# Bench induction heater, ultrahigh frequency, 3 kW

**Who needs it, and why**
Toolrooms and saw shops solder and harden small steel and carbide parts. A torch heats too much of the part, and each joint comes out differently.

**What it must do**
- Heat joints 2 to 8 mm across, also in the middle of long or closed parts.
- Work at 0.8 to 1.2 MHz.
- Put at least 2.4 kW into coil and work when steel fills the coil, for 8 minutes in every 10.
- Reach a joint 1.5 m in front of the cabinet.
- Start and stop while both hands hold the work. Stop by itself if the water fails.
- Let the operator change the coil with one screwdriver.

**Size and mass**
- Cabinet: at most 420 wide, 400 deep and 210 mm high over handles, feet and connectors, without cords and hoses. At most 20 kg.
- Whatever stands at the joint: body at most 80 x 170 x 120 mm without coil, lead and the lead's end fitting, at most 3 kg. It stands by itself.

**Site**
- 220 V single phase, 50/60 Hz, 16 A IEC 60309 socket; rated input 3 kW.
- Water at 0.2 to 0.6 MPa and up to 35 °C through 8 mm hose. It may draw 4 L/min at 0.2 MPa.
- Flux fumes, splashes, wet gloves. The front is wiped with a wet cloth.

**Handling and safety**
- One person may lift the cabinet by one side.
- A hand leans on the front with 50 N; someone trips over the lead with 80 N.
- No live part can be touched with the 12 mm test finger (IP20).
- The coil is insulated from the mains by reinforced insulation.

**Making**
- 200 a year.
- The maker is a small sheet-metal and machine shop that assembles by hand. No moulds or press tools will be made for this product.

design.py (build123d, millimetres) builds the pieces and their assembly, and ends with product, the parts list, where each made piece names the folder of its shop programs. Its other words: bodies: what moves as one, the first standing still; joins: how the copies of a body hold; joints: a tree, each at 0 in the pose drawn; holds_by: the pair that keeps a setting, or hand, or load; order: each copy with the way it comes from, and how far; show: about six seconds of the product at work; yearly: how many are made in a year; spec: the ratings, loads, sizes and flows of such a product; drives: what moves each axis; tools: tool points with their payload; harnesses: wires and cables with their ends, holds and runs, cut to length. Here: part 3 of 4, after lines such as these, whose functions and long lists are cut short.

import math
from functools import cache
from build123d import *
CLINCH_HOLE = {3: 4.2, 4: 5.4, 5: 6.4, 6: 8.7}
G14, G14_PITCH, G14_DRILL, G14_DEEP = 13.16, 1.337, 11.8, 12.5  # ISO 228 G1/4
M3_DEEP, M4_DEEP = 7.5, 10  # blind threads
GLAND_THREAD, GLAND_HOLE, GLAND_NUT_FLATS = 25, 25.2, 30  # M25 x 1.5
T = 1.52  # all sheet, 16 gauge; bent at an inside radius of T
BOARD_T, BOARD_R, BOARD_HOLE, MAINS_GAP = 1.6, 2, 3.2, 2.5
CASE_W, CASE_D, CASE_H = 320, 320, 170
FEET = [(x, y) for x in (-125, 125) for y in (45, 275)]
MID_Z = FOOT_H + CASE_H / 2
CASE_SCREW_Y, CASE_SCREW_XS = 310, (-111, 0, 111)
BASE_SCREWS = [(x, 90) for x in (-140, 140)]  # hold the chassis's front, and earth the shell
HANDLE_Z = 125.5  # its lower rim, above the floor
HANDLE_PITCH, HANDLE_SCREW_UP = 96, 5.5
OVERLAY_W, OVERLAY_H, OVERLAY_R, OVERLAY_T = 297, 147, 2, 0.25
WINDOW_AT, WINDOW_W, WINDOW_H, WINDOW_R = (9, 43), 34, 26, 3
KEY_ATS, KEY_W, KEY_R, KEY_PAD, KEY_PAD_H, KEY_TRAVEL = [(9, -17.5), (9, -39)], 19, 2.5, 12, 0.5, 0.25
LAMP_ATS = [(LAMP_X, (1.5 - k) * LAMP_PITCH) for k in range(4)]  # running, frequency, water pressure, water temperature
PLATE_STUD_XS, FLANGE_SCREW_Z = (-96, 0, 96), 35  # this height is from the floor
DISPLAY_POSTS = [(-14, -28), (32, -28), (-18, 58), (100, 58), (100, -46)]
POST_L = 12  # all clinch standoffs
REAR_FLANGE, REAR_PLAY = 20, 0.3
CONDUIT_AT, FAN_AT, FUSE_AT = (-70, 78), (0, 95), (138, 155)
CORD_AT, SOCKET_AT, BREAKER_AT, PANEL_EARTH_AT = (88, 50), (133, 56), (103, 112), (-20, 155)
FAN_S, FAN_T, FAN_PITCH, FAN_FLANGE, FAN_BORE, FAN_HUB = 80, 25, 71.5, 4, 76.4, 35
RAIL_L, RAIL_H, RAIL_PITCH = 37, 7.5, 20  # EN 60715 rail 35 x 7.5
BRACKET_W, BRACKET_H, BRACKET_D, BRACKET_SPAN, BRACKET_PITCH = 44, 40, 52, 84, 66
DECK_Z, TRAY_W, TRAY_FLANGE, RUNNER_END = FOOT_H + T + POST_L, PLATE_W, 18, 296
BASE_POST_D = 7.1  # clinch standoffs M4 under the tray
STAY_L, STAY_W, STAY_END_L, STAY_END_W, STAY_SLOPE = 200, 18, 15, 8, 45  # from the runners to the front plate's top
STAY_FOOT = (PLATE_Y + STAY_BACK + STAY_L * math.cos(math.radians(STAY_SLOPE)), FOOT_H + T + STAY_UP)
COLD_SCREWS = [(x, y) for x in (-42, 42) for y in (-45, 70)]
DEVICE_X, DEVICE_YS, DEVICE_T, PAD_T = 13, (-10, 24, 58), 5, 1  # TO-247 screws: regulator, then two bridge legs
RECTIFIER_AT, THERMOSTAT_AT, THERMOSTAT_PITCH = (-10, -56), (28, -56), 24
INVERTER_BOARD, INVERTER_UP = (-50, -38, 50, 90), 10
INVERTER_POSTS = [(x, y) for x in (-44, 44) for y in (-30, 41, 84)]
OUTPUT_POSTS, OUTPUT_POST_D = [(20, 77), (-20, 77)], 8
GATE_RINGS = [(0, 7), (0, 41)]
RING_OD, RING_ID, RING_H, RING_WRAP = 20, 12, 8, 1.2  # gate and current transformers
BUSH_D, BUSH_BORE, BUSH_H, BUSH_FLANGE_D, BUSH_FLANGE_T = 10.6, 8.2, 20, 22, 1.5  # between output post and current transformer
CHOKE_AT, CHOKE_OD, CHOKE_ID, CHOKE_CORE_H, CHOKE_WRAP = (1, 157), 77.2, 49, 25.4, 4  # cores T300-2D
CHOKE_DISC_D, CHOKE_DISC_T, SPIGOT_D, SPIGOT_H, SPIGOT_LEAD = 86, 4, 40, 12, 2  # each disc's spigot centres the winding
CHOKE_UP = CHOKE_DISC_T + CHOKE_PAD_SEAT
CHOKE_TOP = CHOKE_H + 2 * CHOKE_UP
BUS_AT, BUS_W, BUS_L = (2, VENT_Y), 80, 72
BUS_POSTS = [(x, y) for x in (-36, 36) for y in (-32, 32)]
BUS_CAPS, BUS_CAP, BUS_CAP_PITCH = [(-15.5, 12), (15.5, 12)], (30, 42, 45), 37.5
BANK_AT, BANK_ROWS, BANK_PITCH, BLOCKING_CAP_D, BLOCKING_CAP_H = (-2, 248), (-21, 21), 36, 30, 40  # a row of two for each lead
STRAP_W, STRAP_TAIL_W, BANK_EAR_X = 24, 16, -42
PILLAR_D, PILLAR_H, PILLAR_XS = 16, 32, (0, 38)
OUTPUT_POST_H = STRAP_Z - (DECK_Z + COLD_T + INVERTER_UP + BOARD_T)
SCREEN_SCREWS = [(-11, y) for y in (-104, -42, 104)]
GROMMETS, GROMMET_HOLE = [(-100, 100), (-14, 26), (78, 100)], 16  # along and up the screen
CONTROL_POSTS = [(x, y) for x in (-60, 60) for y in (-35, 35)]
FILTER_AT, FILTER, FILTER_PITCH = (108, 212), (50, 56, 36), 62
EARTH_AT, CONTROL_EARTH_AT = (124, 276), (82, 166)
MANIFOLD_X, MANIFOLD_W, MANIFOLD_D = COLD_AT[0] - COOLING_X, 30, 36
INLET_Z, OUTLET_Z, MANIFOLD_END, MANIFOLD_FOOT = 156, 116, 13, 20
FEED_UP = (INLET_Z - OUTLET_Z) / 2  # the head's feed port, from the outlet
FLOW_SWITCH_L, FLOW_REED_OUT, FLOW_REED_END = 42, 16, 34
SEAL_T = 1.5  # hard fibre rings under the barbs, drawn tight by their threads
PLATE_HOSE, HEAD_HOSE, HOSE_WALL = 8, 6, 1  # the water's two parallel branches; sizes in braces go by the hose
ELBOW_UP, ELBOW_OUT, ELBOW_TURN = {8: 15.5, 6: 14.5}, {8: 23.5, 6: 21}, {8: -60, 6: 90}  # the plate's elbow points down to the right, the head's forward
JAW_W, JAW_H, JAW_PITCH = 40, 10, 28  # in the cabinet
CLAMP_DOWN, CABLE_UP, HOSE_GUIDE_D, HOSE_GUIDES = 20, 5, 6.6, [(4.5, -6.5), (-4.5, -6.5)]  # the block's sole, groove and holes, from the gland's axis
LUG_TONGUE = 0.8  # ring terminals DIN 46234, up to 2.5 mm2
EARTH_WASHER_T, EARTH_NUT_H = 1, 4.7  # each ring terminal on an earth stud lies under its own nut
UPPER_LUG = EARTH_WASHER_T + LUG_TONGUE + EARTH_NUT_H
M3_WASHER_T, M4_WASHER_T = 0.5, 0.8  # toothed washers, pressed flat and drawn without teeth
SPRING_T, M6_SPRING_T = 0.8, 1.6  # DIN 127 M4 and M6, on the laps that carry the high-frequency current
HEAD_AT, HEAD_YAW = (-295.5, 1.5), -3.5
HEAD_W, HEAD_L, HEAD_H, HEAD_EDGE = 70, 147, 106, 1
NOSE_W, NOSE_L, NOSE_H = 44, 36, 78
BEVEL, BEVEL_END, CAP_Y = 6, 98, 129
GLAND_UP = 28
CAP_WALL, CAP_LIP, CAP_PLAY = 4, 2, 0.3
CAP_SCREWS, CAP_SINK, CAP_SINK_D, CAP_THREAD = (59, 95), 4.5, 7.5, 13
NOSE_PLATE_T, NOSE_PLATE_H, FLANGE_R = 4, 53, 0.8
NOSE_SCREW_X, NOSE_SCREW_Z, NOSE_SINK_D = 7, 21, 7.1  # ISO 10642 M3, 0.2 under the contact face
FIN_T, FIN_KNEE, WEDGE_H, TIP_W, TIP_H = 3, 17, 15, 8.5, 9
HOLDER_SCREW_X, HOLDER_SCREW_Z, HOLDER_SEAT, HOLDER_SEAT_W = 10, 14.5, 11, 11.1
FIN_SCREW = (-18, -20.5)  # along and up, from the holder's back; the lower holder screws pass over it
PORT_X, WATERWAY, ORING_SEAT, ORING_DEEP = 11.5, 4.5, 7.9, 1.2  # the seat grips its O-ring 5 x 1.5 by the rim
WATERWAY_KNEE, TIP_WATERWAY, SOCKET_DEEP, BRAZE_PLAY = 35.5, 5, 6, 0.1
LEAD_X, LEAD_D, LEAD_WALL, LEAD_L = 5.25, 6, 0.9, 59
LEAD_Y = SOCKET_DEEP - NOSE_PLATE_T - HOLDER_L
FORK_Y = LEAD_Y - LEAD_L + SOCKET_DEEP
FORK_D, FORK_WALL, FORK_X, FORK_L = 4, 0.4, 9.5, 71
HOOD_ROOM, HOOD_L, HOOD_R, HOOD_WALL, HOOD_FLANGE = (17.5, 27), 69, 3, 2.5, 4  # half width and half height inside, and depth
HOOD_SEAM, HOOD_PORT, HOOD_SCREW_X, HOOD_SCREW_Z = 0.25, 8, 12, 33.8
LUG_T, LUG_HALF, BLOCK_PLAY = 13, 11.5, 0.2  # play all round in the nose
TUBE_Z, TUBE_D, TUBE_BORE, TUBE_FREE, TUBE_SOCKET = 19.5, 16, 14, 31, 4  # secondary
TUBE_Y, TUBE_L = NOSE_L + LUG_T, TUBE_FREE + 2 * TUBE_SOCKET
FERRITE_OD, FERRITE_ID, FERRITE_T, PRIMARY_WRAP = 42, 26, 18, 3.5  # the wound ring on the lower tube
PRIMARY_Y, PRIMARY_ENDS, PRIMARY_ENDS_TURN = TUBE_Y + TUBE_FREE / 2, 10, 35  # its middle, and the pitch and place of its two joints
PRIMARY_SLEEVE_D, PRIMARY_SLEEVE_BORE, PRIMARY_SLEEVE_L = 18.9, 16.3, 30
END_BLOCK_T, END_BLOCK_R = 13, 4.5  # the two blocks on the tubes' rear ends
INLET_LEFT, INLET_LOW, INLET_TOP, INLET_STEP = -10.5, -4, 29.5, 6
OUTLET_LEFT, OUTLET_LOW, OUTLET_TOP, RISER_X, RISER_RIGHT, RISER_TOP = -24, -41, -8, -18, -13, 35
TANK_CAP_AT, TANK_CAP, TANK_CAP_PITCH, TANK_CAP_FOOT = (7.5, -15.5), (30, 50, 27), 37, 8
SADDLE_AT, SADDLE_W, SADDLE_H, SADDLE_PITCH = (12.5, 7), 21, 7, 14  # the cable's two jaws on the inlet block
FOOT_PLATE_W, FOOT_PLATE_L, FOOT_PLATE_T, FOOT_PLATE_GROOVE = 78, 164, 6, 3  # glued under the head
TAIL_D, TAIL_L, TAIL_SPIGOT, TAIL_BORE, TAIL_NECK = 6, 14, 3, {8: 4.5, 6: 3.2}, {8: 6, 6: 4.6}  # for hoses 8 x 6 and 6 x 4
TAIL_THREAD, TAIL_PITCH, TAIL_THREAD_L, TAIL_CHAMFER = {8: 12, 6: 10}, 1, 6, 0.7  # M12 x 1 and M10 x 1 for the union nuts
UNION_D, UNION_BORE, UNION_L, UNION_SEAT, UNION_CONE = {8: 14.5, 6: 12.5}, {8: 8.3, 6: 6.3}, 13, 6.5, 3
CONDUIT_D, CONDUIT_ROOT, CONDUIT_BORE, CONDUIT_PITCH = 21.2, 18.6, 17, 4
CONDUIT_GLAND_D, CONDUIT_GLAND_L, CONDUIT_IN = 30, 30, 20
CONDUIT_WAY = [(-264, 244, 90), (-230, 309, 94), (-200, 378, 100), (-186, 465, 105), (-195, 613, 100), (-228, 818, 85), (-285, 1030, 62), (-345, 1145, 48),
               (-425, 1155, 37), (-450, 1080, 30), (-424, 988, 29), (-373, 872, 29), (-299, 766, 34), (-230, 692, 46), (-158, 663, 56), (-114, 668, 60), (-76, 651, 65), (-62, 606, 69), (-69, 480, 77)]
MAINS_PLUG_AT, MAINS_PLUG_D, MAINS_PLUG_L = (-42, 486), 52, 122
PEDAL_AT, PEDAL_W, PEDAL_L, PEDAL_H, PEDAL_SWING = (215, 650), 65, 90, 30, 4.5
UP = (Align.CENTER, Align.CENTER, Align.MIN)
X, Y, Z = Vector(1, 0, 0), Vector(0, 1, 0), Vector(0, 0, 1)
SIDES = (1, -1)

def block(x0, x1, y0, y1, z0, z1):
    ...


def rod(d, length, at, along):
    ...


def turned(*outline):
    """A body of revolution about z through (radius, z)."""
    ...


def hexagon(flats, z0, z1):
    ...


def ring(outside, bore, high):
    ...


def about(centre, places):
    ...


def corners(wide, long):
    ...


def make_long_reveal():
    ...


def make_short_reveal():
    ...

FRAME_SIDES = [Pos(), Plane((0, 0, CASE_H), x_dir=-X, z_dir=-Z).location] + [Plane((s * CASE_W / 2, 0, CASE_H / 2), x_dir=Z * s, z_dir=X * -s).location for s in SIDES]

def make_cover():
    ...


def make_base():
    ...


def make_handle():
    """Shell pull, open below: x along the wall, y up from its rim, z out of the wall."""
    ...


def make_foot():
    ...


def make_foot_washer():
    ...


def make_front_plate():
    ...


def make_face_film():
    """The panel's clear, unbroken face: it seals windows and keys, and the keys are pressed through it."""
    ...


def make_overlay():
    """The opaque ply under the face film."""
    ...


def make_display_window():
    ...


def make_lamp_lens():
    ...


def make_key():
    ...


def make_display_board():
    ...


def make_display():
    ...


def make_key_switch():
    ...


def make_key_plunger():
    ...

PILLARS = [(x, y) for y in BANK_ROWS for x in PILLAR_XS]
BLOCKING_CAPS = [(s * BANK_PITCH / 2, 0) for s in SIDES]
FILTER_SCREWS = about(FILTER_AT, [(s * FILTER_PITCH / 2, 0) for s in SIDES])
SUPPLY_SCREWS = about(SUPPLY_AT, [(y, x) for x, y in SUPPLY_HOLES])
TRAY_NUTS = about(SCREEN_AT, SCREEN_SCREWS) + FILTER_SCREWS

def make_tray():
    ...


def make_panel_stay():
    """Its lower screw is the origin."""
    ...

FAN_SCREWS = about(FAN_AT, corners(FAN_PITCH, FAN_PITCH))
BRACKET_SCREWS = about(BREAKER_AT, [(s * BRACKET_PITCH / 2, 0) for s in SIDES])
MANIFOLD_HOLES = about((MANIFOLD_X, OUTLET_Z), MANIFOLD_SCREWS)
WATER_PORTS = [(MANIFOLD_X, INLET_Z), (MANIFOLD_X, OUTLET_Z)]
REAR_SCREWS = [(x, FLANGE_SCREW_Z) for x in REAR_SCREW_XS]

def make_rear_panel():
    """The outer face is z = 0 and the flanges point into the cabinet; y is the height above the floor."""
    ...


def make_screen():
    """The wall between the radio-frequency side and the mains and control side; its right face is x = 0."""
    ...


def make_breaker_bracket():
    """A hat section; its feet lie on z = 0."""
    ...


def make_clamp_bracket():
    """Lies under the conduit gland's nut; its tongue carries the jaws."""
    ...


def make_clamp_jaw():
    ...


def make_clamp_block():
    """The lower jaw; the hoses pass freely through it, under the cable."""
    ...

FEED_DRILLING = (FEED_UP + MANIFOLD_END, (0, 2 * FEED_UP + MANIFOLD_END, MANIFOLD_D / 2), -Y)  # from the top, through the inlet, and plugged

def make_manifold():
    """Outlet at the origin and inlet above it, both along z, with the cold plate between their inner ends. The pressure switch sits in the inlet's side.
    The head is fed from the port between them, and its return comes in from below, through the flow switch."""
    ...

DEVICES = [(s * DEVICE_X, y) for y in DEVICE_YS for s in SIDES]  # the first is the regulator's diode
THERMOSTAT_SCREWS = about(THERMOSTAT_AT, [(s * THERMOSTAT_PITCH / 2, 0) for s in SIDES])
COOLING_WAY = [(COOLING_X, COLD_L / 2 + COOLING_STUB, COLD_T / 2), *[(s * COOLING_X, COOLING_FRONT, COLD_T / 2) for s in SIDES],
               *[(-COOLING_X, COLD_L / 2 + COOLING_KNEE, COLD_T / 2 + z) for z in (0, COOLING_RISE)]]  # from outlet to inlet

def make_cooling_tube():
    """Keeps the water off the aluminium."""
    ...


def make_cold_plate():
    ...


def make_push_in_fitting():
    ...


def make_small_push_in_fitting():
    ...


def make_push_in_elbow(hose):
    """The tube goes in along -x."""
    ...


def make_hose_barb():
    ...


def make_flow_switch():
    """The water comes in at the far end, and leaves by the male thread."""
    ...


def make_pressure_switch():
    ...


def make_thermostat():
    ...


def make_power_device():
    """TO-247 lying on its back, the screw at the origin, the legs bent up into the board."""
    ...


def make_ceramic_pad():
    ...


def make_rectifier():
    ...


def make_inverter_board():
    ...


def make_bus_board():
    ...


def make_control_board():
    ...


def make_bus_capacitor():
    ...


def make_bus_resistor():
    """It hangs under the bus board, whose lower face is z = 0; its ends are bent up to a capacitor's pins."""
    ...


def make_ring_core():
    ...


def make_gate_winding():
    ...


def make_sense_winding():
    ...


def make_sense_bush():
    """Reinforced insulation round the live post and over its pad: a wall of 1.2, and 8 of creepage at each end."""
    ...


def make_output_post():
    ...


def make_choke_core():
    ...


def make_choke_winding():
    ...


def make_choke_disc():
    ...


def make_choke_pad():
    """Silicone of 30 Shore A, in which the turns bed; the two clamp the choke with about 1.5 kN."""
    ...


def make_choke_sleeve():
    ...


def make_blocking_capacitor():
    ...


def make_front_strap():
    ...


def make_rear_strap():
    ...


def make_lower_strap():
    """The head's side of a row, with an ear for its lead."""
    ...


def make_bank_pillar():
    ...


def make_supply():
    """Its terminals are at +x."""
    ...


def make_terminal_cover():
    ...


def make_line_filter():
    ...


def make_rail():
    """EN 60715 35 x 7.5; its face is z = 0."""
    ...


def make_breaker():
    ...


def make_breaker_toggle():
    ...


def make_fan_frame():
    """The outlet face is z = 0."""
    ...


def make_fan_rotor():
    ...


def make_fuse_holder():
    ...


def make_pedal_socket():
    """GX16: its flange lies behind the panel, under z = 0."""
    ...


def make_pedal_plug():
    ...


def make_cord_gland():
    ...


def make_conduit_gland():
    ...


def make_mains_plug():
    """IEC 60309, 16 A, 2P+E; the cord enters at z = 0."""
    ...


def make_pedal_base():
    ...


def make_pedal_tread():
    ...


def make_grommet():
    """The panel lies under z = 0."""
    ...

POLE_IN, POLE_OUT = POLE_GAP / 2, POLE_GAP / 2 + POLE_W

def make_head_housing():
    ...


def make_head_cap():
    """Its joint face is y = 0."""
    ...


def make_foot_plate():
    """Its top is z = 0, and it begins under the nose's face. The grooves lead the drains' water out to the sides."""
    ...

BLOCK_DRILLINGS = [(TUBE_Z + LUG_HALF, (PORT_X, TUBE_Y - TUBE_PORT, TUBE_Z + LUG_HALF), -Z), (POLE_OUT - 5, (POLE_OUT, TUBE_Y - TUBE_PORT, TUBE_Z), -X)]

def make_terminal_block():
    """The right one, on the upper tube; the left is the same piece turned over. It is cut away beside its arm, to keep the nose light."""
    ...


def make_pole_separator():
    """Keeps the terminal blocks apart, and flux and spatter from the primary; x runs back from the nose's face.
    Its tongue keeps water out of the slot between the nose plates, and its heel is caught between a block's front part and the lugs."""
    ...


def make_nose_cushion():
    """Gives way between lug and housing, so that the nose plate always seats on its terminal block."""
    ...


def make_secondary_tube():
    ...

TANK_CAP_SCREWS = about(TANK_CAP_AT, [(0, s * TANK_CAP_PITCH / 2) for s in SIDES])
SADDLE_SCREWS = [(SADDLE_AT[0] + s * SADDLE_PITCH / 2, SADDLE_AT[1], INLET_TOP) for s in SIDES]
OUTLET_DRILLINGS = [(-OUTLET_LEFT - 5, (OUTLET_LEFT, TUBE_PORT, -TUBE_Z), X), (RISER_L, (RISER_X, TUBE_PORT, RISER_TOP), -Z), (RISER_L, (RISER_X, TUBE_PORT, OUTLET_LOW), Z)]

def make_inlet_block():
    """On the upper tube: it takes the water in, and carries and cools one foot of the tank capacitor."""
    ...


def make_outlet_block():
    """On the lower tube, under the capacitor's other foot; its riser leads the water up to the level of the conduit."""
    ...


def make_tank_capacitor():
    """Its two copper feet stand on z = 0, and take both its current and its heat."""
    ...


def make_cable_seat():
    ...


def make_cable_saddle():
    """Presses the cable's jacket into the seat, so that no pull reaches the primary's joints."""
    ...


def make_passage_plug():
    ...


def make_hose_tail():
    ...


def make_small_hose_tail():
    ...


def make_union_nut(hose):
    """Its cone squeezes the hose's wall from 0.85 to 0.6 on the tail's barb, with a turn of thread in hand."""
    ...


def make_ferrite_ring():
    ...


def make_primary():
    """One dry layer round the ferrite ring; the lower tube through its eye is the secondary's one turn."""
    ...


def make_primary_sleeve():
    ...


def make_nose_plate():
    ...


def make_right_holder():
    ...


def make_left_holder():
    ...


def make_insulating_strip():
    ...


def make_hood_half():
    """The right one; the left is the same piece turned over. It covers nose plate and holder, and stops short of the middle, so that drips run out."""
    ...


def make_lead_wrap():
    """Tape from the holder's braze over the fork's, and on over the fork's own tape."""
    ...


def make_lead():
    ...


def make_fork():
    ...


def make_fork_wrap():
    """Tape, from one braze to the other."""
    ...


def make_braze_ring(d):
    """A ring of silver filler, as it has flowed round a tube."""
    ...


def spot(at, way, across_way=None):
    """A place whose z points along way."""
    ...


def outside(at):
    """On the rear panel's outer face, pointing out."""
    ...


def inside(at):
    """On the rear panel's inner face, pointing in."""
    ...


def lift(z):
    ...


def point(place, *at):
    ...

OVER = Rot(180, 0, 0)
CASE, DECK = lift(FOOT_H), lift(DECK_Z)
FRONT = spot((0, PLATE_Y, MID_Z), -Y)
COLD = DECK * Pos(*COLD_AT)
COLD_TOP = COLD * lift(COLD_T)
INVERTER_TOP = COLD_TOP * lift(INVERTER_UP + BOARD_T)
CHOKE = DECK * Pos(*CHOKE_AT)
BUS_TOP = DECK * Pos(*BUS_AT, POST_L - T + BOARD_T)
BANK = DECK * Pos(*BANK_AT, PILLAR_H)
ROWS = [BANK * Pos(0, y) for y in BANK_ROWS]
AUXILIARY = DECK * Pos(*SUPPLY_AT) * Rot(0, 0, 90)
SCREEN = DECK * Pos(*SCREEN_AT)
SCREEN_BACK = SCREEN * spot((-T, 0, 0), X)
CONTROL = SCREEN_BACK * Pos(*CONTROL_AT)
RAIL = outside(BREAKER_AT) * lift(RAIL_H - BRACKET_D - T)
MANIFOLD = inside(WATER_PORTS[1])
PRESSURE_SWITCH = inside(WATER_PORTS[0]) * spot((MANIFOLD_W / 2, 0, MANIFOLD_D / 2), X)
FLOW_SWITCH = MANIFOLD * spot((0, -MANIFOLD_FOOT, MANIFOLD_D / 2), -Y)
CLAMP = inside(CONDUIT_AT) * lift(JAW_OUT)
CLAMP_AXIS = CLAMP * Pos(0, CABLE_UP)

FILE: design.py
SOCKET = outside(SOCKET_AT) * lift(-T)
HEAD = Pos(*HEAD_AT, FOOT_PLATE_T + HEAD_H / 2) * Rot(0, 0, HEAD_YAW)
POLES = [HEAD, HEAD * Rot(0, 180, 0)]
HOLDER = HEAD * Pos(0, -NOSE_PLATE_T, 0)
PRIMARY = HEAD * spot((0, PRIMARY_Y, -TUBE_Z), Y)
END_BLOCKS = HEAD * Pos(0, TUBE_Y + TUBE_FREE, 0)
CABLE_AXIS = END_BLOCKS * spot((*SADDLE_AT, INLET_TOP + SADDLE_H), -Y)
HEAD_GLAND = HEAD * spot((0, HEAD_L, GLAND_UP), Y)
PEDAL = Pos(*PEDAL_AT) * Rot(0, 0, 180)
MAINS_PLUG = spot((*MAINS_PLUG_AT, MAINS_PLUG_D / 2), Vector(1, 1, 0).normalized(), Z)


@cache
def conduit_path():
    """From the floor of the head's gland to the floor of the cabinet's."""
    ends = [(Vector(point(g, 0, 0, CONDUIT_GLAND_L - CONDUIT_IN)), Vector(point(g, 0, 0, CONDUIT_GLAND_L + 2))) for g in (HEAD_GLAND, outside(CONDUIT_AT))]
    (a, b), (d, c) = ends
    return Wire([Edge.make_line(a, b), Edge.make_spline([b, *map(Vector, CONDUIT_WAY), c], [(b - a).normalized(), (d - c).normalized()], scale=False), Edge.make_line(c, d)])


def make_conduit():
    path = conduit_path()
    ribs = round(path.length / CONDUIT_PITCH)
    hoop = lambda k, d: Wire.make_circle(d / 2, Plane(path @ (k / ribs), x_dir=(path % (k / ribs)).cross(Z), z_dir=path % (k / ribs)))
    skin = [hoop(k + part, d) for k in range(ribs) for part, d in ((0, CONDUIT_ROOT), (0.25, CONDUIT_D), (0.75, CONDUIT_D))] + [hoop(ribs, CONDUIT_ROOT)]
    bore = [hoop(k, CONDUIT_BORE) for k in range(ribs + 1)]
    walls = [Face.make_surface_from_curves(a.edge(), b.edge()) for hoops in (skin, bore) for a, b in zip(hoops, hoops[1:])]
    return Solid(Shell(walls + [Face(skin[k], [bore[k]]) for k in (0, -1)]))


# ================================================================ Fasteners and seals
@cache
def make_pan_screw(d, length):
    """ISO 7045."""
    head, high = {3: (5.6, 2.4), 4: (8, 3.1), 5: (9.5, 3.7)}[d]
    with BuildPart() as screw:
        with BuildSketch(Plane.XZ):
            with BuildLine():
                Polyline((0.2 * head, high), (0, high), (0, -length), (0.38 * d, -length), (d / 2, 0.12 * d - length), (d / 2, 0), (head / 2, 0), (head / 2, 0.45 * high))
                RadiusArc((head / 2, 0.45 * high), (0.2 * head, high), -0.45 * head)
            make_face()
        revolve(axis=Axis.Z)
        for plane in (Plane.XZ, Plane.YZ):  # cross recess
            with BuildSketch(plane):
                Polygon((-0.1 * d, 0.25 * high), (0.1 * d, 0.25 * high), (0.52 * d, high), (-0.52 * d, high), align=None)
            extrude(amount=0.11 * d, both=True, mode=Mode.SUBTRACT)
    return screw.part


@cache
def make_socket_screw(d, length):
    """ISO 4762."""
    head, key = {4: (7, 3), 6: (10, 5)}[d]
    with BuildPart() as screw:
        add(turned((0, -length), (0.38 * d, -length), (d / 2, 0.12 * d - length), (d / 2, 0), (head / 2, 0), (head / 2, 0.9 * d), (0.45 * head, d), (0, d)))
        add(hexagon(key, 0.45 * d, d), mode=Mode.SUBTRACT)
    return screw.part


def make_cover_screw():
    """M5 x 8 with a truss head."""
    head, high, length = 9.5, 2.7, 8
    with BuildPart() as screw:
        with BuildSketch(Plane.XZ):
            with BuildLine():
                Polyline((1.5, high), (0, high), (0, -length), (1.9, -length), (2.5, 0.6 - length), (2.5, 0), (head / 2, 0), (head / 2, 0.4))
                RadiusArc((head / 2, 0.4), (1.5, high), -5.5)
            make_face()
        revolve(axis=Axis.Z)
        for plane in (Plane.XZ, Plane.YZ):  # cross recess
            with BuildSketch(plane):
                Polygon((-0.5, 0.2), (0.5, 0.2), (2.4, high), (-2.4, high), align=None)
            extrude(amount=0.5, both=True, mode=Mode.SUBTRACT)
    return screw.part


def make_nose_screw():
    """ISO 10642 M3 x 12."""
    with BuildPart() as screw:
        add(turned((0, -12), (1.2, -12), (1.5, -11.7), (1.5, -1.86), (3.36, 0), (0, 0)))
        add(hexagon(2, -1.3, 0), mode=Mode.SUBTRACT)
    return screw.part


@cache
def make_nut(d):
    """ISO 4032, and thin panel nuts from M12."""
    flats, high = {4: (7, 3.2), 5: (8, EARTH_NUT_H), 12: (15, 2.5), 16: (18, 2), GLAND_THREAD: (GLAND_NUT_FLATS, 3.5)}[d]
    with BuildPart() as nut:
        add(hexagon(flats, 0, high))
        Hole(d / 2)
    return nut.part


@cache
def make_clinch_nut(d):
    body, high = {3: (6.3, 1.5), 4: (7.9, 2), 5: (8.7, 2), 6: (11, 4)}[d]
    return turned((d / 2, -0.9), (CLINCH_HOLE[d] / 2, -0.9), (CLINCH_HOLE[d] / 2, 0), (body / 2, 0), (body / 2, high), (d / 2, high))


@cache
def make_stud(d, length):
    return turned((0, 0), (d / 2, 0), (d / 2, length - 0.12 * d), (0.38 * d, length), (0, length))


def make_spacer():
    with BuildPart() as spacer:
        Cylinder(0.59 * 5.5, INVERTER_UP, align=UP)
        chamfer(spacer.edges().filter_by(GeomType.CIRCLE), 0.44)
        add(hexagon(5.5, 0, INVERTER_UP), rotation=(0, 0, 30), mode=Mode.INTERSECT)
        add(rod(3, 6, (0, 0, INVERTER_UP), -Z), mode=Mode.SUBTRACT)
        add([rod(2.35, 0.75, (0, 0, 0), -Z), rod(3, 5.25, (0, 0, -6), Z)])
        chamfer(spacer.edges().group_by(Axis.Z)[0], 0.3)
    return spacer.part


def make_spring_washer(d=4):
    """DIN 127 B, pressed flat."""
    wide, thick = {4: (7.6, SPRING_T), 6: (11.8, M6_SPRING_T)}[d]
    with BuildPart() as washer:
        add(ring(wide, d + 0.1, thick))
        add(block(0, wide, -0.2, 0.2, 0, thick), mode=Mode.SUBTRACT)
    return washer.part


def make_o_ring():
    with BuildPart() as seal:
        Torus(3.25, 0.75)
    return seal.part


CASE_SCREWS = [spot((x, CASE_SCREW_Y, MID_Z + s * CASE_H / 2), Z * s) for s in SIDES for x in CASE_SCREW_XS]
HANDLES = [spot((s * CASE_W / 2, CASE_D / 2, HANDLE_Z), X * s, Y * s) for s in SIDES]
HANDLE_SCREWS = [place * Pos(s * HANDLE_PITCH / 2, HANDLE_SCREW_UP, -T) * OVER for place in HANDLES for s in SIDES]
STAYS = [spot((s * TRAY_W / 2, *STAY_FOOT), X * s, Y) * Rot(0, 0, s * (180 - STAY_SLOPE)) for s in SIDES]
STAY_SCREWS = [stay * Pos(x, 0) for stay in STAYS for x in (0, STAY_L)]
DEVICE_SPOTS = [COLD_TOP * Pos(x, y) * Rot(0, 0, 180 * (x < 0)) for x, y in DEVICES]
CHOKE_FACES = [CHOKE, CHOKE * lift(CHOKE_TOP) * OVER]
FITTINGS = {PLATE_HOSE: inside(WATER_PORTS[0]) * lift(MANIFOLD_D), HEAD_HOSE: MANIFOLD * Pos(0, FEED_UP, MANIFOLD_D)}
ELBOWS = {hose: seat * Rot(0, 0, ELBOW_TURN[hose]) for hose, seat in ((PLATE_HOSE, MANIFOLD * lift(MANIFOLD_D)), (HEAD_HOSE, FLOW_SWITCH * lift(FLOW_SWITCH_L)))}
CLAMP_SCREWS = [CLAMP * spot((s * JAW_PITCH / 2, 0, 0), Y) for s in SIDES]
EARTH_STUDS = [DECK * Pos(*EARTH_AT), inside(PANEL_EARTH_AT), DECK * Pos(*CONTROL_EARTH_AT)]
PLUG_SPOTS = [pole * spot(at, way) for pole in POLES for _, at, way in BLOCK_DRILLINGS] + [END_BLOCKS * spot(at, way) for _, at, way in OUTLET_DRILLINGS] + [MANIFOLD * spot(*FEED_DRILLING[1:])]
TAILS = [*[END_BLOCKS * spot((x, END_BLOCK_T, z), Y, -X) for x, z in ((0, TUBE_Z), (RISER_X, GLAND_UP))], COLD * spot(COOLING_WAY[-1], Z), COLD * spot(COOLING_WAY[0], Y)]
POST_FEET = [INVERTER_TOP * Pos(*at, -BOARD_T) * OVER for at in OUTPUT_POSTS]
POST_TOPS = [INVERTER_TOP * Pos(*at, OUTPUT_POST_H + T) for at in OUTPUT_POSTS]
TANK_LAPS = [row * Pos(*at) * face for face in (OVER, lift(2 * T + BLOCKING_CAP_H)) for row in ROWS for at in BLOCKING_CAPS]
EAR_LUGS = [row * Pos(BANK_EAR_X, 0, T) for row in ROWS]
TANK_CAP_FEET = [END_BLOCKS * spot((x, END_BLOCK_T + TANK_CAP_FOOT, z), Y) for x, z in TANK_CAP_SCREWS]

if __name__ == "__main__":
    pan, nut, clinch_nut, spring_washer = make_pan_screw, make_nut, make_clinch_nut, make_spring_washer()
    long_reveal, short_reveal = make_long_reveal(), make_short_reveal()
    handle, foot, foot_washer, grommet = make_handle(), make_foot(), make_foot_washer(), make_grommet()
    lamp_lens, key, key_switch, key_plunger = make_lamp_lens(), make_key(), make_key_switch(), make_key_plunger()
    standoff, sealing_ring = ring(CLINCH_HOLE[3], 3, POST_L), ring(18, 13.5, SEAL_T)
    panel_stay, nose_cushion, cover_screw = make_panel_stay(), make_nose_cushion(), make_cover_screw()
    earth_washer, toothed_washer, lock_washer = ring(10, 5.3, EARTH_WASHER_T), ring(8, 4.3, M4_WASHER_T), ring(6, 3.2, M3_WASHER_T)
    hose_barb, clamp_jaw, conduit_gland = make_hose_barb(), make_clamp_jaw(), make_conduit_gland()
    power_device, ceramic_pad, spacer, output_post = make_power_device(), make_ceramic_pad(), make_spacer(), make_output_post()
    ring_core, gate_winding, choke_core, choke_disc = make_ring_core(), make_gate_winding(), make_choke_core(), make_choke_disc()
    bus_capacitor, blocking_capacitor, bank_pillar, lower_strap = make_bus_capacitor(), make_blocking_capacitor(), make_bank_pillar(), make_lower_strap()
    terminal_block, secondary_tube, passage_plug, hose_tail = make_terminal_block(), make_secondary_tube(), make_passage_plug(), make_hose_tail()
    capacitor_washer, union_nut, nose_plate = make_spring_washer(6), make_union_nut(PLATE_HOSE), make_nose_plate()
    small_hose_tail, small_union_nut, choke_pad = make_small_hose_tail(), make_union_nut(HEAD_HOSE), make_choke_pad()
    nose_screw, o_ring, lead, lead_braze, fork_braze = make_nose_screw(), make_o_ring(), make_lead(), make_braze_ring(LEAD_D), make_braze_ring(FORK_D)
    hood_half, lead_wrap, bus_resistor = make_hood_half(), make_lead_wrap(), make_bus_resistor()
    assembly = Compound(children=[
        CASE * make_cover(),  # Cover-1
        CASE * make_base(),  # Base-1
        *[CASE * side * long_reveal for side in FRAME_SIDES[:2]],  # Long reveal
        *[CASE * side * short_reveal for side in FRAME_SIDES[2:]],  # Short reveal
        *[place * handle for place in HANDLES],  # Handle
        *[place * toothed_washer for place in HANDLE_SCREWS],  # Handle washer
        *[place * lift(M4_WASHER_T) * pan(4, 10) for place in HANDLE_SCREWS],  # Handle screw
        *[CASE * Pos(*at, T) * clinch_nut(4) for at in FEET],  # Foot nut
        *[CASE * Pos(*at) * foot for at in FEET],  # Foot
        *[CASE * Pos(*at) * foot_washer for at in FEET],  # Foot washer
        *[CASE * Pos(*at, -3.4) * OVER * pan(4, 8) for at in FEET],  # Foot screw
        *[place * cover_screw for place in CASE_SCREWS],  # Cover screw
        *[CASE * Pos(*at) * OVER * toothed_washer for at in BASE_SCREWS],  # Base washer
        *[CASE * Pos(*at, -M4_WASHER_T) * OVER * pan(4, 10) for at in BASE_SCREWS],  # Base screw
        *[DECK * Pos(*at) * OVER * ring(BASE_POST_D, 4, POST_L) for at in BASE_SCREWS],  # Base standoff
        FRONT * make_front_plate(),  # Front plate-1
        FRONT * make_overlay(),  # Overlay-1
        FRONT * lift(OVERLAY_T) * make_face_film(),  # Face film-1
        FRONT * Pos(*WINDOW_AT) * make_display_window(),  # Display window-1
        FRONT * Pos(*LAMP_ATS[0]) * lamp_lens,  # Run lens-1
        *[FRONT * Pos(*at) * lamp_lens for at in LAMP_ATS[1:]],  # Alarm lens
        *[FRONT * Pos(*at) * key for at in KEY_ATS],  # Key
        *[FRONT * Pos(*at, -POST_L) * key_switch for at in KEY_ATS],  # Key switch
        *[FRONT * Pos(*at, -POST_L) * key_plunger for at in KEY_ATS],  # Key plunger
        FRONT * Pos(*WINDOW_AT, -POST_L) * make_display(),  # Display-1
        FRONT * lift(-POST_L - BOARD_T) * make_display_board(),  # Display board-1
        *[FRONT * Pos(*at) * OVER * standoff for at in DISPLAY_POSTS],  # Display standoff
        *[FRONT * Pos(*at, -POST_L - BOARD_T) * OVER * pan(3, 8) for at in DISPLAY_POSTS],  # Display screw
        *[FRONT * Pos(x, FLANGE_SCREW_Z - MID_Z) * OVER * make_stud(4, 8) for x in PLATE_STUD_XS],  # Plate stud
        *[FRONT * Pos(x, FLANGE_SCREW_Z - MID_Z, -2 * T) * OVER * nut(4) for x in PLATE_STUD_XS],  # Plate nut
        DECK * make_tray(),  # Tray-1
        *[place * panel_stay for place in STAYS],  # Panel stay
        *[place * lift(-T) * OVER * clinch_nut(3) for place in STAY_SCREWS],  # Stay nut
        *[place * lift(T) * pan(3, 6) for place in STAY_SCREWS],  # Stay screw
        *[DECK * Pos(*at, -T) * OVER * clinch_nut(4) for at in TRAY_NUTS],  # Tray nut
        *[inside(at) * lift(T) * clinch_nut(4) for at in REAR_SCREWS],  # Tray flange nut
        *[place * lift(-T) * make_stud(5, 16) for place in EARTH_STUDS],  # Earth stud
        *[place * earth_washer for place in EARTH_STUDS],  # Earth washer

        *[place * lift(UPPER_LUG + z) * nut(5) for z in (-EARTH_NUT_H, LUG_TONGUE) for place in EARTH_STUDS[:2]],  # Earth nut
        EARTH_STUDS[2] * lift(UPPER_LUG - EARTH_NUT_H) * nut(5),  # Earth nut-5
        COLD * make_cold_plate(),  # Cold plate-1
        *[COLD * Pos(*at, -T) * OVER * pan(4, 10) for at in COLD_SCREWS],  # Cold plate screw
        COLD * make_cooling_tube(),  # Cooling tube-1
        *[place * ceramic_pad for place in DEVICE_SPOTS],  # Ceramic pad
        DEVICE_SPOTS[0] * lift(PAD_T) * power_device,  # Diode-1
        *[place * lift(PAD_T) * power_device for place in DEVICE_SPOTS[1:]],  # MOSFET
        *[place * lift(PAD_T + DEVICE_T) * pan(3, 12) for place in DEVICE_SPOTS],  # Device screw
        COLD_TOP * Pos(*RECTIFIER_AT) * make_rectifier(),  # Rectifier-1
        COLD_TOP * Pos(*RECTIFIER_AT, 8) * pan(4, 16),  # Rectifier screw-1
        COLD_TOP * Pos(*THERMOSTAT_AT) * make_thermostat(),  # Thermostat-1
        *[COLD_TOP * Pos(*at, 0.8) * pan(3, 6) for at in THERMOSTAT_SCREWS],  # Thermostat screw
        *[COLD_TOP * Pos(*at) * spacer for at in INVERTER_POSTS],  # Spacer
        INVERTER_TOP * lift(-BOARD_T) * make_inverter_board(),  # Inverter board-1
        *[INVERTER_TOP * Pos(*at) * pan(3, 6) for at in INVERTER_POSTS],  # Inverter screw
        *[INVERTER_TOP * Pos(*at, RING_WRAP) * ring_core for at in GATE_RINGS],  # Ring core
        *[INVERTER_TOP * Pos(*at) * gate_winding for at in GATE_RINGS],  # Gate winding
        INVERTER_TOP * Pos(*OUTPUT_POSTS[0]) * make_sense_bush(),  # Sense bush-1
        INVERTER_TOP * Pos(*OUTPUT_POSTS[0], BUSH_FLANGE_T + RING_WRAP / 2) * ring_core,  # Ring core-3
        INVERTER_TOP * Pos(*OUTPUT_POSTS[0], BUSH_FLANGE_T) * make_sense_winding(),  # Sense winding-1
        *[INVERTER_TOP * Pos(*at) * output_post for at in OUTPUT_POSTS],  # Output post
        *[place * spring_washer for place in POST_FEET + POST_TOPS],  # Post washer
        *[place * lift(SPRING_T) * pan(4, 10) for place in POST_FEET],  # Post screw
        *[place * lift(SPRING_T) * pan(4, 10) for place in POST_TOPS],  # Output screw
        *[face * choke_disc for face in CHOKE_FACES],  # Choke disc
        *[face * lift(CHOKE_DISC_T) * choke_pad for face in CHOKE_FACES],  # Choke pad
        *[CHOKE * lift(CHOKE_UP + CHOKE_WRAP + z) * choke_core for z in (0, CHOKE_CORE_H)],  # Choke core
        CHOKE * lift(CHOKE_UP) * make_choke_winding(),  # Choke winding-1
        CHOKE * lift(CHOKE_DISC_T + SPIGOT_H) * make_choke_sleeve(),  # Choke sleeve-1
        CHOKE * lift(CHOKE_TOP) * ring(12, 6.4, 1.6),  # Choke washer-1
        CHOKE * lift(CHOKE_TOP + 1.6) * make_socket_screw(6, 80),  # Choke bolt-1
        CHOKE * lift(-T) * OVER * clinch_nut(6),  # Choke nut-1
        *[DECK * Pos(*at, -T) * standoff for at in about(BUS_AT, BUS_POSTS)],  # Bus standoff
        BUS_TOP * lift(-BOARD_T) * make_bus_board(),  # Bus board-1
        *[BUS_TOP * Pos(*at) * bus_capacitor for at in BUS_CAPS],  # Bus capacitor
        *[BUS_TOP * Pos(*at, -BOARD_T) * bus_resistor for at in BUS_CAPS],  # Bus resistor
        *[BUS_TOP * Pos(*at) * pan(3, 8) for at in BUS_POSTS],  # Bus screw
        *[BANK * Pos(*at, -PILLAR_H) * bank_pillar for at in PILLARS],  # Bank pillar
        *[BANK * Pos(*at, T) * pan(4, 10) for at in PILLARS],  # Pillar screw
        *[BANK * Pos(*at, -PILLAR_H - T) * OVER * pan(4, 10) for at in PILLARS],  # Pillar screw
        *[row * lower_strap for row in ROWS],  # Lower strap
        *[row * Pos(*at, T) * blocking_capacitor for row in ROWS for at in BLOCKING_CAPS],  # Blocking capacitor
        ROWS[0] * lift(T + BLOCKING_CAP_H) * make_front_strap(),  # Front strap-1
        ROWS[1] * lift(T + BLOCKING_CAP_H) * make_rear_strap(),  # Rear strap-1
        *[place * spring_washer for place in TANK_LAPS + [lug * lift(LUG_TONGUE) for lug in EAR_LUGS]],  # Tank washer
        *[place * lift(SPRING_T) * pan(4, 8) for place in TANK_LAPS],  # Tank screw
        *[lug * lift(LUG_TONGUE + SPRING_T) * pan(4, 8) for lug in EAR_LUGS],  # Ear screw
        *[lug * lift(-T) * OVER * nut(4) for lug in EAR_LUGS],  # Ear nut
        SCREEN * make_screen(),  # Screen-1
        *[SCREEN * Pos(*at, T) * pan(4, 8) for at in SCREEN_SCREWS],  # Screen screw
        *[SCREEN_BACK * Pos(*at, T) * grommet for at in GROMMETS],  # Grommet
        *[CONTROL * Pos(*at) * standoff for at in CONTROL_POSTS],  # Control standoff
        CONTROL * lift(POST_L) * make_control_board(),  # Control board-1
        *[CONTROL * Pos(*at, POST_L + BOARD_T) * pan(3, 8) for at in CONTROL_POSTS],  # Control screw
        AUXILIARY * make_supply(),  # Auxiliary supply-1
        AUXILIARY * make_terminal_cover(),  # Terminal cover-1
        *[DECK * Pos(*at, -T) * OVER * lock_washer for at in SUPPLY_SCREWS],  # Supply lock washer
        *[DECK * Pos(*at, -T - M3_WASHER_T) * OVER * pan(3, 5) for at in SUPPLY_SCREWS],  # Supply screw
        DECK * Pos(*FILTER_AT) * make_line_filter(),  # Line filter-1
        *[DECK * Pos(*at, 1) * pan(4, 8) for at in FILTER_SCREWS],  # Filter screw
        inside((0, 0)) * lift(-T) * make_rear_panel(),  # Rear panel-1
        *[place * lift(-2 * T - REAR_PLAY) * OVER * clinch_nut(5) for place in CASE_SCREWS],  # Cover nut
        *[outside(at) * pan(4, 8) for at in REAR_SCREWS],  # Rear screw
        MANIFOLD * make_manifold(),  # Manifold-1
        *[outside(at) * pan(4, 10) for at in MANIFOLD_HOLES],  # Manifold screw
        *[outside(at) * lift(-T) * sealing_ring for at in WATER_PORTS],  # Sealing ring
        *[outside(at) * lift(SEAL_T - T) * hose_barb for at in WATER_PORTS],  # Hose barb
        FITTINGS[PLATE_HOSE] * make_push_in_fitting(),  # Push-in fitting-1
        FITTINGS[HEAD_HOSE] * make_small_push_in_fitting(),  # Small push-in fitting-1
        FLOW_SWITCH * make_flow_switch(),  # Flow switch-1
        ELBOWS[PLATE_HOSE] * make_push_in_elbow(PLATE_HOSE),  # Push-in elbow-1
        ELBOWS[HEAD_HOSE] * make_push_in_elbow(HEAD_HOSE),  # Small push-in elbow-1
        PRESSURE_SWITCH * make_pressure_switch(),  # Pressure switch-1
        inside(FAN_AT) * make_fan_frame(),  # Fan frame-1
        inside(FAN_AT) * make_fan_rotor(),  # Fan rotor-1
        *[outside(at) * toothed_washer for at in FAN_SCREWS],  # Fan washer
        *[outside(at) * lift(M4_WASHER_T) * pan(4, 12) for at in FAN_SCREWS],  # Fan screw
        *[inside(at) * lift(FAN_FLANGE) * nut(4) for at in FAN_SCREWS],  # Fan nut
        inside(BREAKER_AT) * make_breaker_bracket(),  # Breaker bracket-1
        *[inside(at) * lift(T) * clinch_nut(4) for at in BRACKET_SCREWS],  # Bracket nut
        *[inside(BREAKER_AT) * Pos(s * RAIL_PITCH / 2, 0, BRACKET_D + T) * nut(4) for s in SIDES],  # Rail nut
        *[outside(at) * pan(4, 8) for at in BRACKET_SCREWS],  # Bracket screw
        RAIL * make_rail(),  # Rail-1
        *[RAIL * Pos(s * RAIL_PITCH / 2, 0, 1 - RAIL_H) * OVER * make_stud(4, 8) for s in SIDES],  # Rail stud
        RAIL * make_breaker(),  # Breaker-1
        RAIL * make_breaker_toggle(),  # Breaker toggle-1
        outside(FUSE_AT) * make_fuse_holder(),  # Fuse holder-1
        inside(FUSE_AT) * nut(12),  # Fuse nut-1
        SOCKET * make_pedal_socket(),  # Pedal socket-1
        outside(SOCKET_AT) * nut(16),  # Socket nut-1
        SOCKET * make_pedal_plug(),  # Pedal plug-1
        PEDAL * make_pedal_base(),  # Foot switch base-1
        PEDAL * make_pedal_tread(),  # Foot switch pedal-1
        outside(CORD_AT) * make_cord_gland(),  # Cord gland-1
        MAINS_PLUG * make_mains_plug(),  # Mains plug-1
        *[place * conduit_gland for place in (outside(CONDUIT_AT), HEAD_GLAND)],  # Conduit gland
        *[place * nut(GLAND_THREAD) for place in (inside(CORD_AT), inside(CONDUIT_AT) * lift(T), HEAD_GLAND * lift(-CAP_WALL) * OVER)],  # Gland nut
        inside(CONDUIT_AT) * make_clamp_bracket(),  # Clamp bracket-1
        *[place * lift(-CLAMP_DOWN - T) * OVER * clinch_nut(4) for place in CLAMP_SCREWS],  # Clamp nut
        CLAMP_AXIS * Rot(0, 0, 180) * make_clamp_block(),  # Clamp block-1
        CLAMP_AXIS * clamp_jaw,  # Clamp jaw-1
        *[place * lift(CABLE_UP + JAW_H) * make_socket_screw(4, 40) for place in CLAMP_SCREWS],  # Clamp screw
        make_conduit(),  # Conduit-1
        HEAD * make_head_housing(),  # Head housing-1
        HEAD * Pos(0, CAP_Y, 0) * make_head_cap(),  # Head cap-1
        *[HEAD * spot((x, HEAD_L - CAP_SINK, z), Y) * make_socket_screw(4, 25) for x, z in corners(*CAP_SCREWS)],  # Cap screw
        *[pole * terminal_block for pole in POLES],  # Terminal block
        HEAD * spot((-POLE_IN, 0, 0), X) * make_pole_separator(),  # Pole separator-1
        *[pole * spot((POLE_OUT, NOSE_L, TUBE_Z + LUG_HALF), -Y) * nose_cushion for pole in POLES],  # Nose cushion
        *[pole * spot((0, TUBE_Y - TUBE_SOCKET, TUBE_Z), Y) * secondary_tube for pole in POLES],  # Secondary tube
        PRIMARY * lift(-PRIMARY_SLEEVE_L / 2) * make_primary_sleeve(),  # Primary sleeve-1
        PRIMARY * lift(-FERRITE_T / 2) * make_ferrite_ring(),  # Ferrite ring-1
        PRIMARY * lift(-FERRITE_T / 2 - PRIMARY_WRAP) * make_primary(),  # Primary winding-1
        END_BLOCKS * make_inlet_block(),  # Inlet block-1
        END_BLOCKS * make_outlet_block(),  # Outlet block-1
        END_BLOCKS * spot((TANK_CAP_AT[0], END_BLOCK_T, TANK_CAP_AT[1]), Y) * make_tank_capacitor(),  # Tank capacitor-1
        *[place * capacitor_washer for place in TANK_CAP_FEET],  # Capacitor washer
        *[place * lift(M6_SPRING_T) * make_socket_screw(6, 20) for place in TANK_CAP_FEET],  # Capacitor screw
        CABLE_AXIS * Rot(0, 0, 180) * make_cable_seat(),  # Cable seat-1
        CABLE_AXIS * make_cable_saddle(),  # Cable saddle-1
        *[END_BLOCKS * Pos(at) * lift(2 * SADDLE_H) * pan(3, 20) for at in SADDLE_SCREWS],  # Saddle screw
        *[place * passage_plug for place in PLUG_SPOTS],  # Passage plug
        *[place * small_hose_tail for place in TAILS[:2]],  # Small hose tail
        *[place * lift(TAIL_L - UNION_L) * small_union_nut for place in TAILS[:2]],  # Small union nut
        *[place * hose_tail for place in TAILS[2:]],  # Hose tail
        *[place * lift(TAIL_L - UNION_L) * union_nut for place in TAILS[2:]],  # Union nut
        *[pole * nose_plate for pole in POLES],  # Nose plate
        *[pole * spot((NOSE_SCREW_X, 0.2 - NOSE_PLATE_T, s * NOSE_SCREW_Z), -Y) * nose_screw for pole in POLES for s in SIDES],  # Nose screw
        *[pole * spot((PORT_X, y, 0), Y) * o_ring for y in (-ORING_DEEP / 2, ORING_DEEP / 2 - NOSE_PLATE_T) for pole in POLES],  # O-ring
        HOLDER * make_right_holder(),  # Right holder-1
        HOLDER * make_left_holder(),  # Left holder-1
        HOLDER * spot((-POLE_IN, 0, 0), X) * make_insulating_strip(),  # Insulating strip-1
        HOLDER * spot((-POLE_IN - FIN_T, *FIN_SCREW), -X) * pan(3, 16),  # Fin screw-1
        *[HOLDER * spot((x, -HOLDER_SEAT, z), -Y) * pan(4, 25) for x, z in corners(2 * HOLDER_SCREW_X, 2 * HOLDER_SCREW_Z)],  # Holder screw
        *[HEAD * spot((s * LEAD_X, LEAD_Y, 0), -Y) * lead for s in SIDES],  # Lead
        *[HEAD * spot((s * LEAD_X, LEAD_Y - SOCKET_DEEP, 0), -Y) * lead_braze for s in SIDES],  # Lead braze ring
        *[HEAD * spot((s * LEAD_X, FORK_Y - SOCKET_DEEP, 0), -Y) * fork_braze for s in SIDES],  # Fork braze ring
        HEAD * Pos(0, FORK_Y, 0) * make_fork(),  # Fork-1
        HEAD * Pos(0, FORK_Y, 0) * make_fork_wrap(),  # Fork wrap-1
        *[HEAD * spot((s * LEAD_X, LEAD_Y, 0), -Y) * lead_wrap for s in SIDES],  # Lead wrap
        *[pole * hood_half for pole in POLES],  # Hood half
        *[pole * spot((HOOD_SCREW_X, -HOOD_FLANGE, s * HOOD_SCREW_Z), -Y) * pan(4, 12) for pole in POLES for s in SIDES],  # Hood screw
        HEAD * lift(-HEAD_H / 2) * make_foot_plate(),  # Foot plate-1
    ])


# ================================================================ The product
def copies(name, *numbers):
    """One number: the first so many; two: from and to."""
    first, last = numbers if len(numbers) == 2 else (1, numbers[0])
    return [f"{name}-{k}" for k in range(first, last + 1)]


def pair(name, k):
    return copies(name, 2 * k - 1, 2 * k)


def made(folder, material, finish, *threads):
    return {"folder": folder, "material": material, "finish": finish} | ({"threads": list(threads)} if threads else {})


def bought(name, material, finish, grams, *threads):
    return {"bought": name, "material": material, "finish": finish, "grams": grams} | ({"threads": list(threads)} if threads else {})


def thread(male, d, pitch, z0, z1, at=(0, 0)):
    return {"male": male, "d": d, "pitch": pitch, "from": [*at, z0], "to": [*at, z1]}


def joined(names, to, how):
    return [[a, b, how] for a, b in zip(names, [to] * len(names) if isinstance(to, str) else to)]


def put(names, way=None, travel=30, **more):
    return {"put": [names] if isinstance(names, str) else names} | ({"from": list(way), "travel": travel} if way is not None else {}) | more


def group(name, *steps):
    return {"group": name, "steps": list(steps)}


STAINLESS, GALVANISED, BRASS, COPPER = "stainless steel 304", "galvanised steel DX51D", "brass CW617N", "copper"
FERRITE, CORE_GREY = "ceramic ferrite MnZn", "#303033 plastic"
HEAD_BLACK, RED_LENS = "#15171d plastic", "#a3181a plastic"
FAN, BREAKER = "axial fan 80 x 80 x 25 with brushless motor, 24 V 2.4 W, 64 m3/h", "circuit breaker 2-pole C16 400 V"
FOOT_SWITCH, KEY_SWITCH = "foot switch, momentary, 10 A 250 V, 65 x 114", "tactile switch 6 x 6 x 9.5, surface mount, 1.6 N"
POWER_SUPPLY = "enclosed power supply 24 V 50 W, 2.2 A, 99 x 82 x 30"

PIECES = {
    "Cover": made("cover", STAINLESS, "brushed stainless steel"),
    "Base": made("base", STAINLESS, "brushed stainless steel"),
    "Long reveal": made("long_reveal", STAINLESS, "brushed stainless steel"),
    "Short reveal": made("short_reveal", STAINLESS, "brushed stainless steel"),
    "Front plate": made("front_plate", STAINLESS, "stainless steel"),
    "Rear panel": made("rear_panel", STAINLESS, "brushed stainless steel"),
    "Tray": made("tray", GALVANISED, "zinc steel"),
    "Panel stay": made("panel_stay", GALVANISED, "zinc steel"),
    "Screen": made("screen", GALVANISED, "zinc steel"),
    "Breaker bracket": made("breaker_bracket", GALVANISED, "zinc steel"),
    "Overlay": made("overlay", "polyester film", "#4f9bbb plastic"),
    "Face film": made("face_film", "polyester film", "clear"),
    "Display window": made("display_window", "acrylic", RED_LENS),
    "Run lens": made("lamp_lens", "acrylic", "#23794f plastic"),
    "Alarm lens": made("lamp_lens", "acrylic", RED_LENS),
    "Key": made("key", "ABS", "#14508c plastic"),
    "Display board": made("display_board", "FR4", "green plastic"),
    "Control board": made("control_board", "FR4", "green plastic"),
    "Bus board": made("bus_board", "FR4", "green plastic"),
    "Inverter board": made("inverter_board", "FR4", "green plastic"),
    "Cold plate": made("cold_plate", "aluminium 6061-T6", "aluminium"),
    "Cooling tube": made("cooling_tube", COPPER, "copper"),
    "Manifold": made("manifold", BRASS, "brass", *[thread(False, G14, G14_PITCH, 0, G14_DEEP, (0, y)) for y in (0, INLET_Z - OUTLET_Z)]),
    "Clamp bracket": made("clamp_bracket", GALVANISED, "zinc steel"),
    "Clamp block": made("clamp_block", "G10 laminate", "#c9c46a plastic"),
    "Clamp jaw": made("clamp_jaw", "G10 laminate", "#c9c46a plastic"),
    "Gate winding": made("gate_winding", "copper winding", "copper"),
    "Sense winding": made("sense_winding", "copper winding", "copper"),
    "Sense bush": made("sense_bush", "G10 laminate", "#c9c46a plastic"),
    "Output post": made("output_post", BRASS, "brass"),
    "Choke winding": made("choke_winding", "copper winding", "copper"),
    "Choke disc": made("choke_disc", "G10 laminate", "#c9c46a plastic"),
    "Choke pad": made("choke_pad", "silicone", "#b5452f plastic"),
    "Choke sleeve": made("choke_sleeve", "G10 laminate", "#c9c46a plastic"),
    "Bank pillar": made("bank_pillar", "PTFE", "white plastic"),
    "Lower strap": made("lower_strap", COPPER, "silver"),
    "Front strap": made("front_strap", COPPER, "silver"),
    "Rear strap": made("rear_strap", COPPER, "silver"),
    "Head housing": made("head_housing", "phenolic laminate", HEAD_BLACK),
    "Head cap": made("head_cap", "phenolic laminate", HEAD_BLACK),
    "Hood half": made("hood_half", "phenolic laminate", HEAD_BLACK),
    "Foot plate": made("foot_plate", "phenolic laminate", HEAD_BLACK),
    "Terminal block": made("terminal_block", BRASS, "brass"),
    "Pole separator": made("pole_separator", "PTFE", "white plastic"),
    "Nose cushion": made("nose_cushion", "rubber EPDM", "black rubber"),
    "Secondary tube": made("secondary_tube", COPPER, "copper"),
    "Inlet block": made("inlet_block", COPPER, "copper"),
    "Outlet block": made("outlet_block", COPPER, "copper"),
    "Cable seat": made("cable_seat", "G10 laminate", "#c9c46a plastic"),
    "Cable saddle": made("cable_saddle", "G10 laminate", "#c9c46a plastic"),
    "Passage plug": made("passage_plug", BRASS, "brass"),
    "Hose tail": made("hose_tail", BRASS, "brass", thread(True, TAIL_THREAD[PLATE_HOSE], TAIL_PITCH, TAIL_THREAD_L, 0)),
    "Small hose tail": made("small_hose_tail", BRASS, "brass", thread(True, TAIL_THREAD[HEAD_HOSE], TAIL_PITCH, TAIL_THREAD_L, 0)),
    "Primary winding": made("primary_winding", "copper winding", "white plastic"),
    "Nose plate": made("nose_plate", BRASS, "brass"),
    "Right holder": made("right_holder", BRASS, "brass"),
    "Left holder": made("left_holder", BRASS, "brass"),
    "Insulating strip": made("insulating_strip", "PTFE", "white plastic"),
    "Lead": made("lead", COPPER, "copper"),
    "Fork": made("fork", COPPER, "#c26a14 paint"),  # amber insulating lacquer
    "Fork wrap": bought("silicone-coated glass tape 6 x 0.25, 1.2 m, wound half-lapped", "silicone", "#b5452f plastic", 2.5),
    "Lead wrap": bought("silicone-coated glass tape 6 x 0.25, 0.4 m, wound half-lapped", "silicone", "#b5452f plastic", 1),
    "Handle": bought("shell pull handle 132, screws at 96", "zinc", "chrome", 110, *[thread(False, 4, 0.7, 0, M4_DEEP, (s * HANDLE_PITCH / 2, HANDLE_SCREW_UP)) for s in SIDES]),
    "Foot": bought("rubber foot 20 x 12, screw hole M4, 9 kg", "rubber", "black rubber", 3.4),
    "Foot washer": bought("rubber foot 20 x 12, screw hole M4, 9 kg", "zinc steel", "zinc steel", 0.6),  # comes moulded into the foot
    "Key switch": bought(KEY_SWITCH, "PA6", "black plastic", 0.25),
    "Key plunger": bought(KEY_SWITCH, "acetal (POM)", "grey plastic", 0.09),
    "Display": bought("LED display, two digits of 14.2, red, surface mount", "PC", "#7a1010 plastic", 4),
    "Sealing ring": bought("flat sealing ring DIN 7603 13.5 x 18 x 1.5, fibre, for G1/4", "vulcanised fibre", "#8a2f22 plastic", 0.3),
    "Flow switch": bought("piston water flow switch G1/4 with O-ring, reed contact closes at 1.5 l/min, 10 bar, 48 V 0.5 A", "brass", "brass", 85,
                          thread(True, G14, G14_PITCH, 0, -8), thread(False, G14, G14_PITCH, FLOW_SWITCH_L, FLOW_SWITCH_L - 10)),
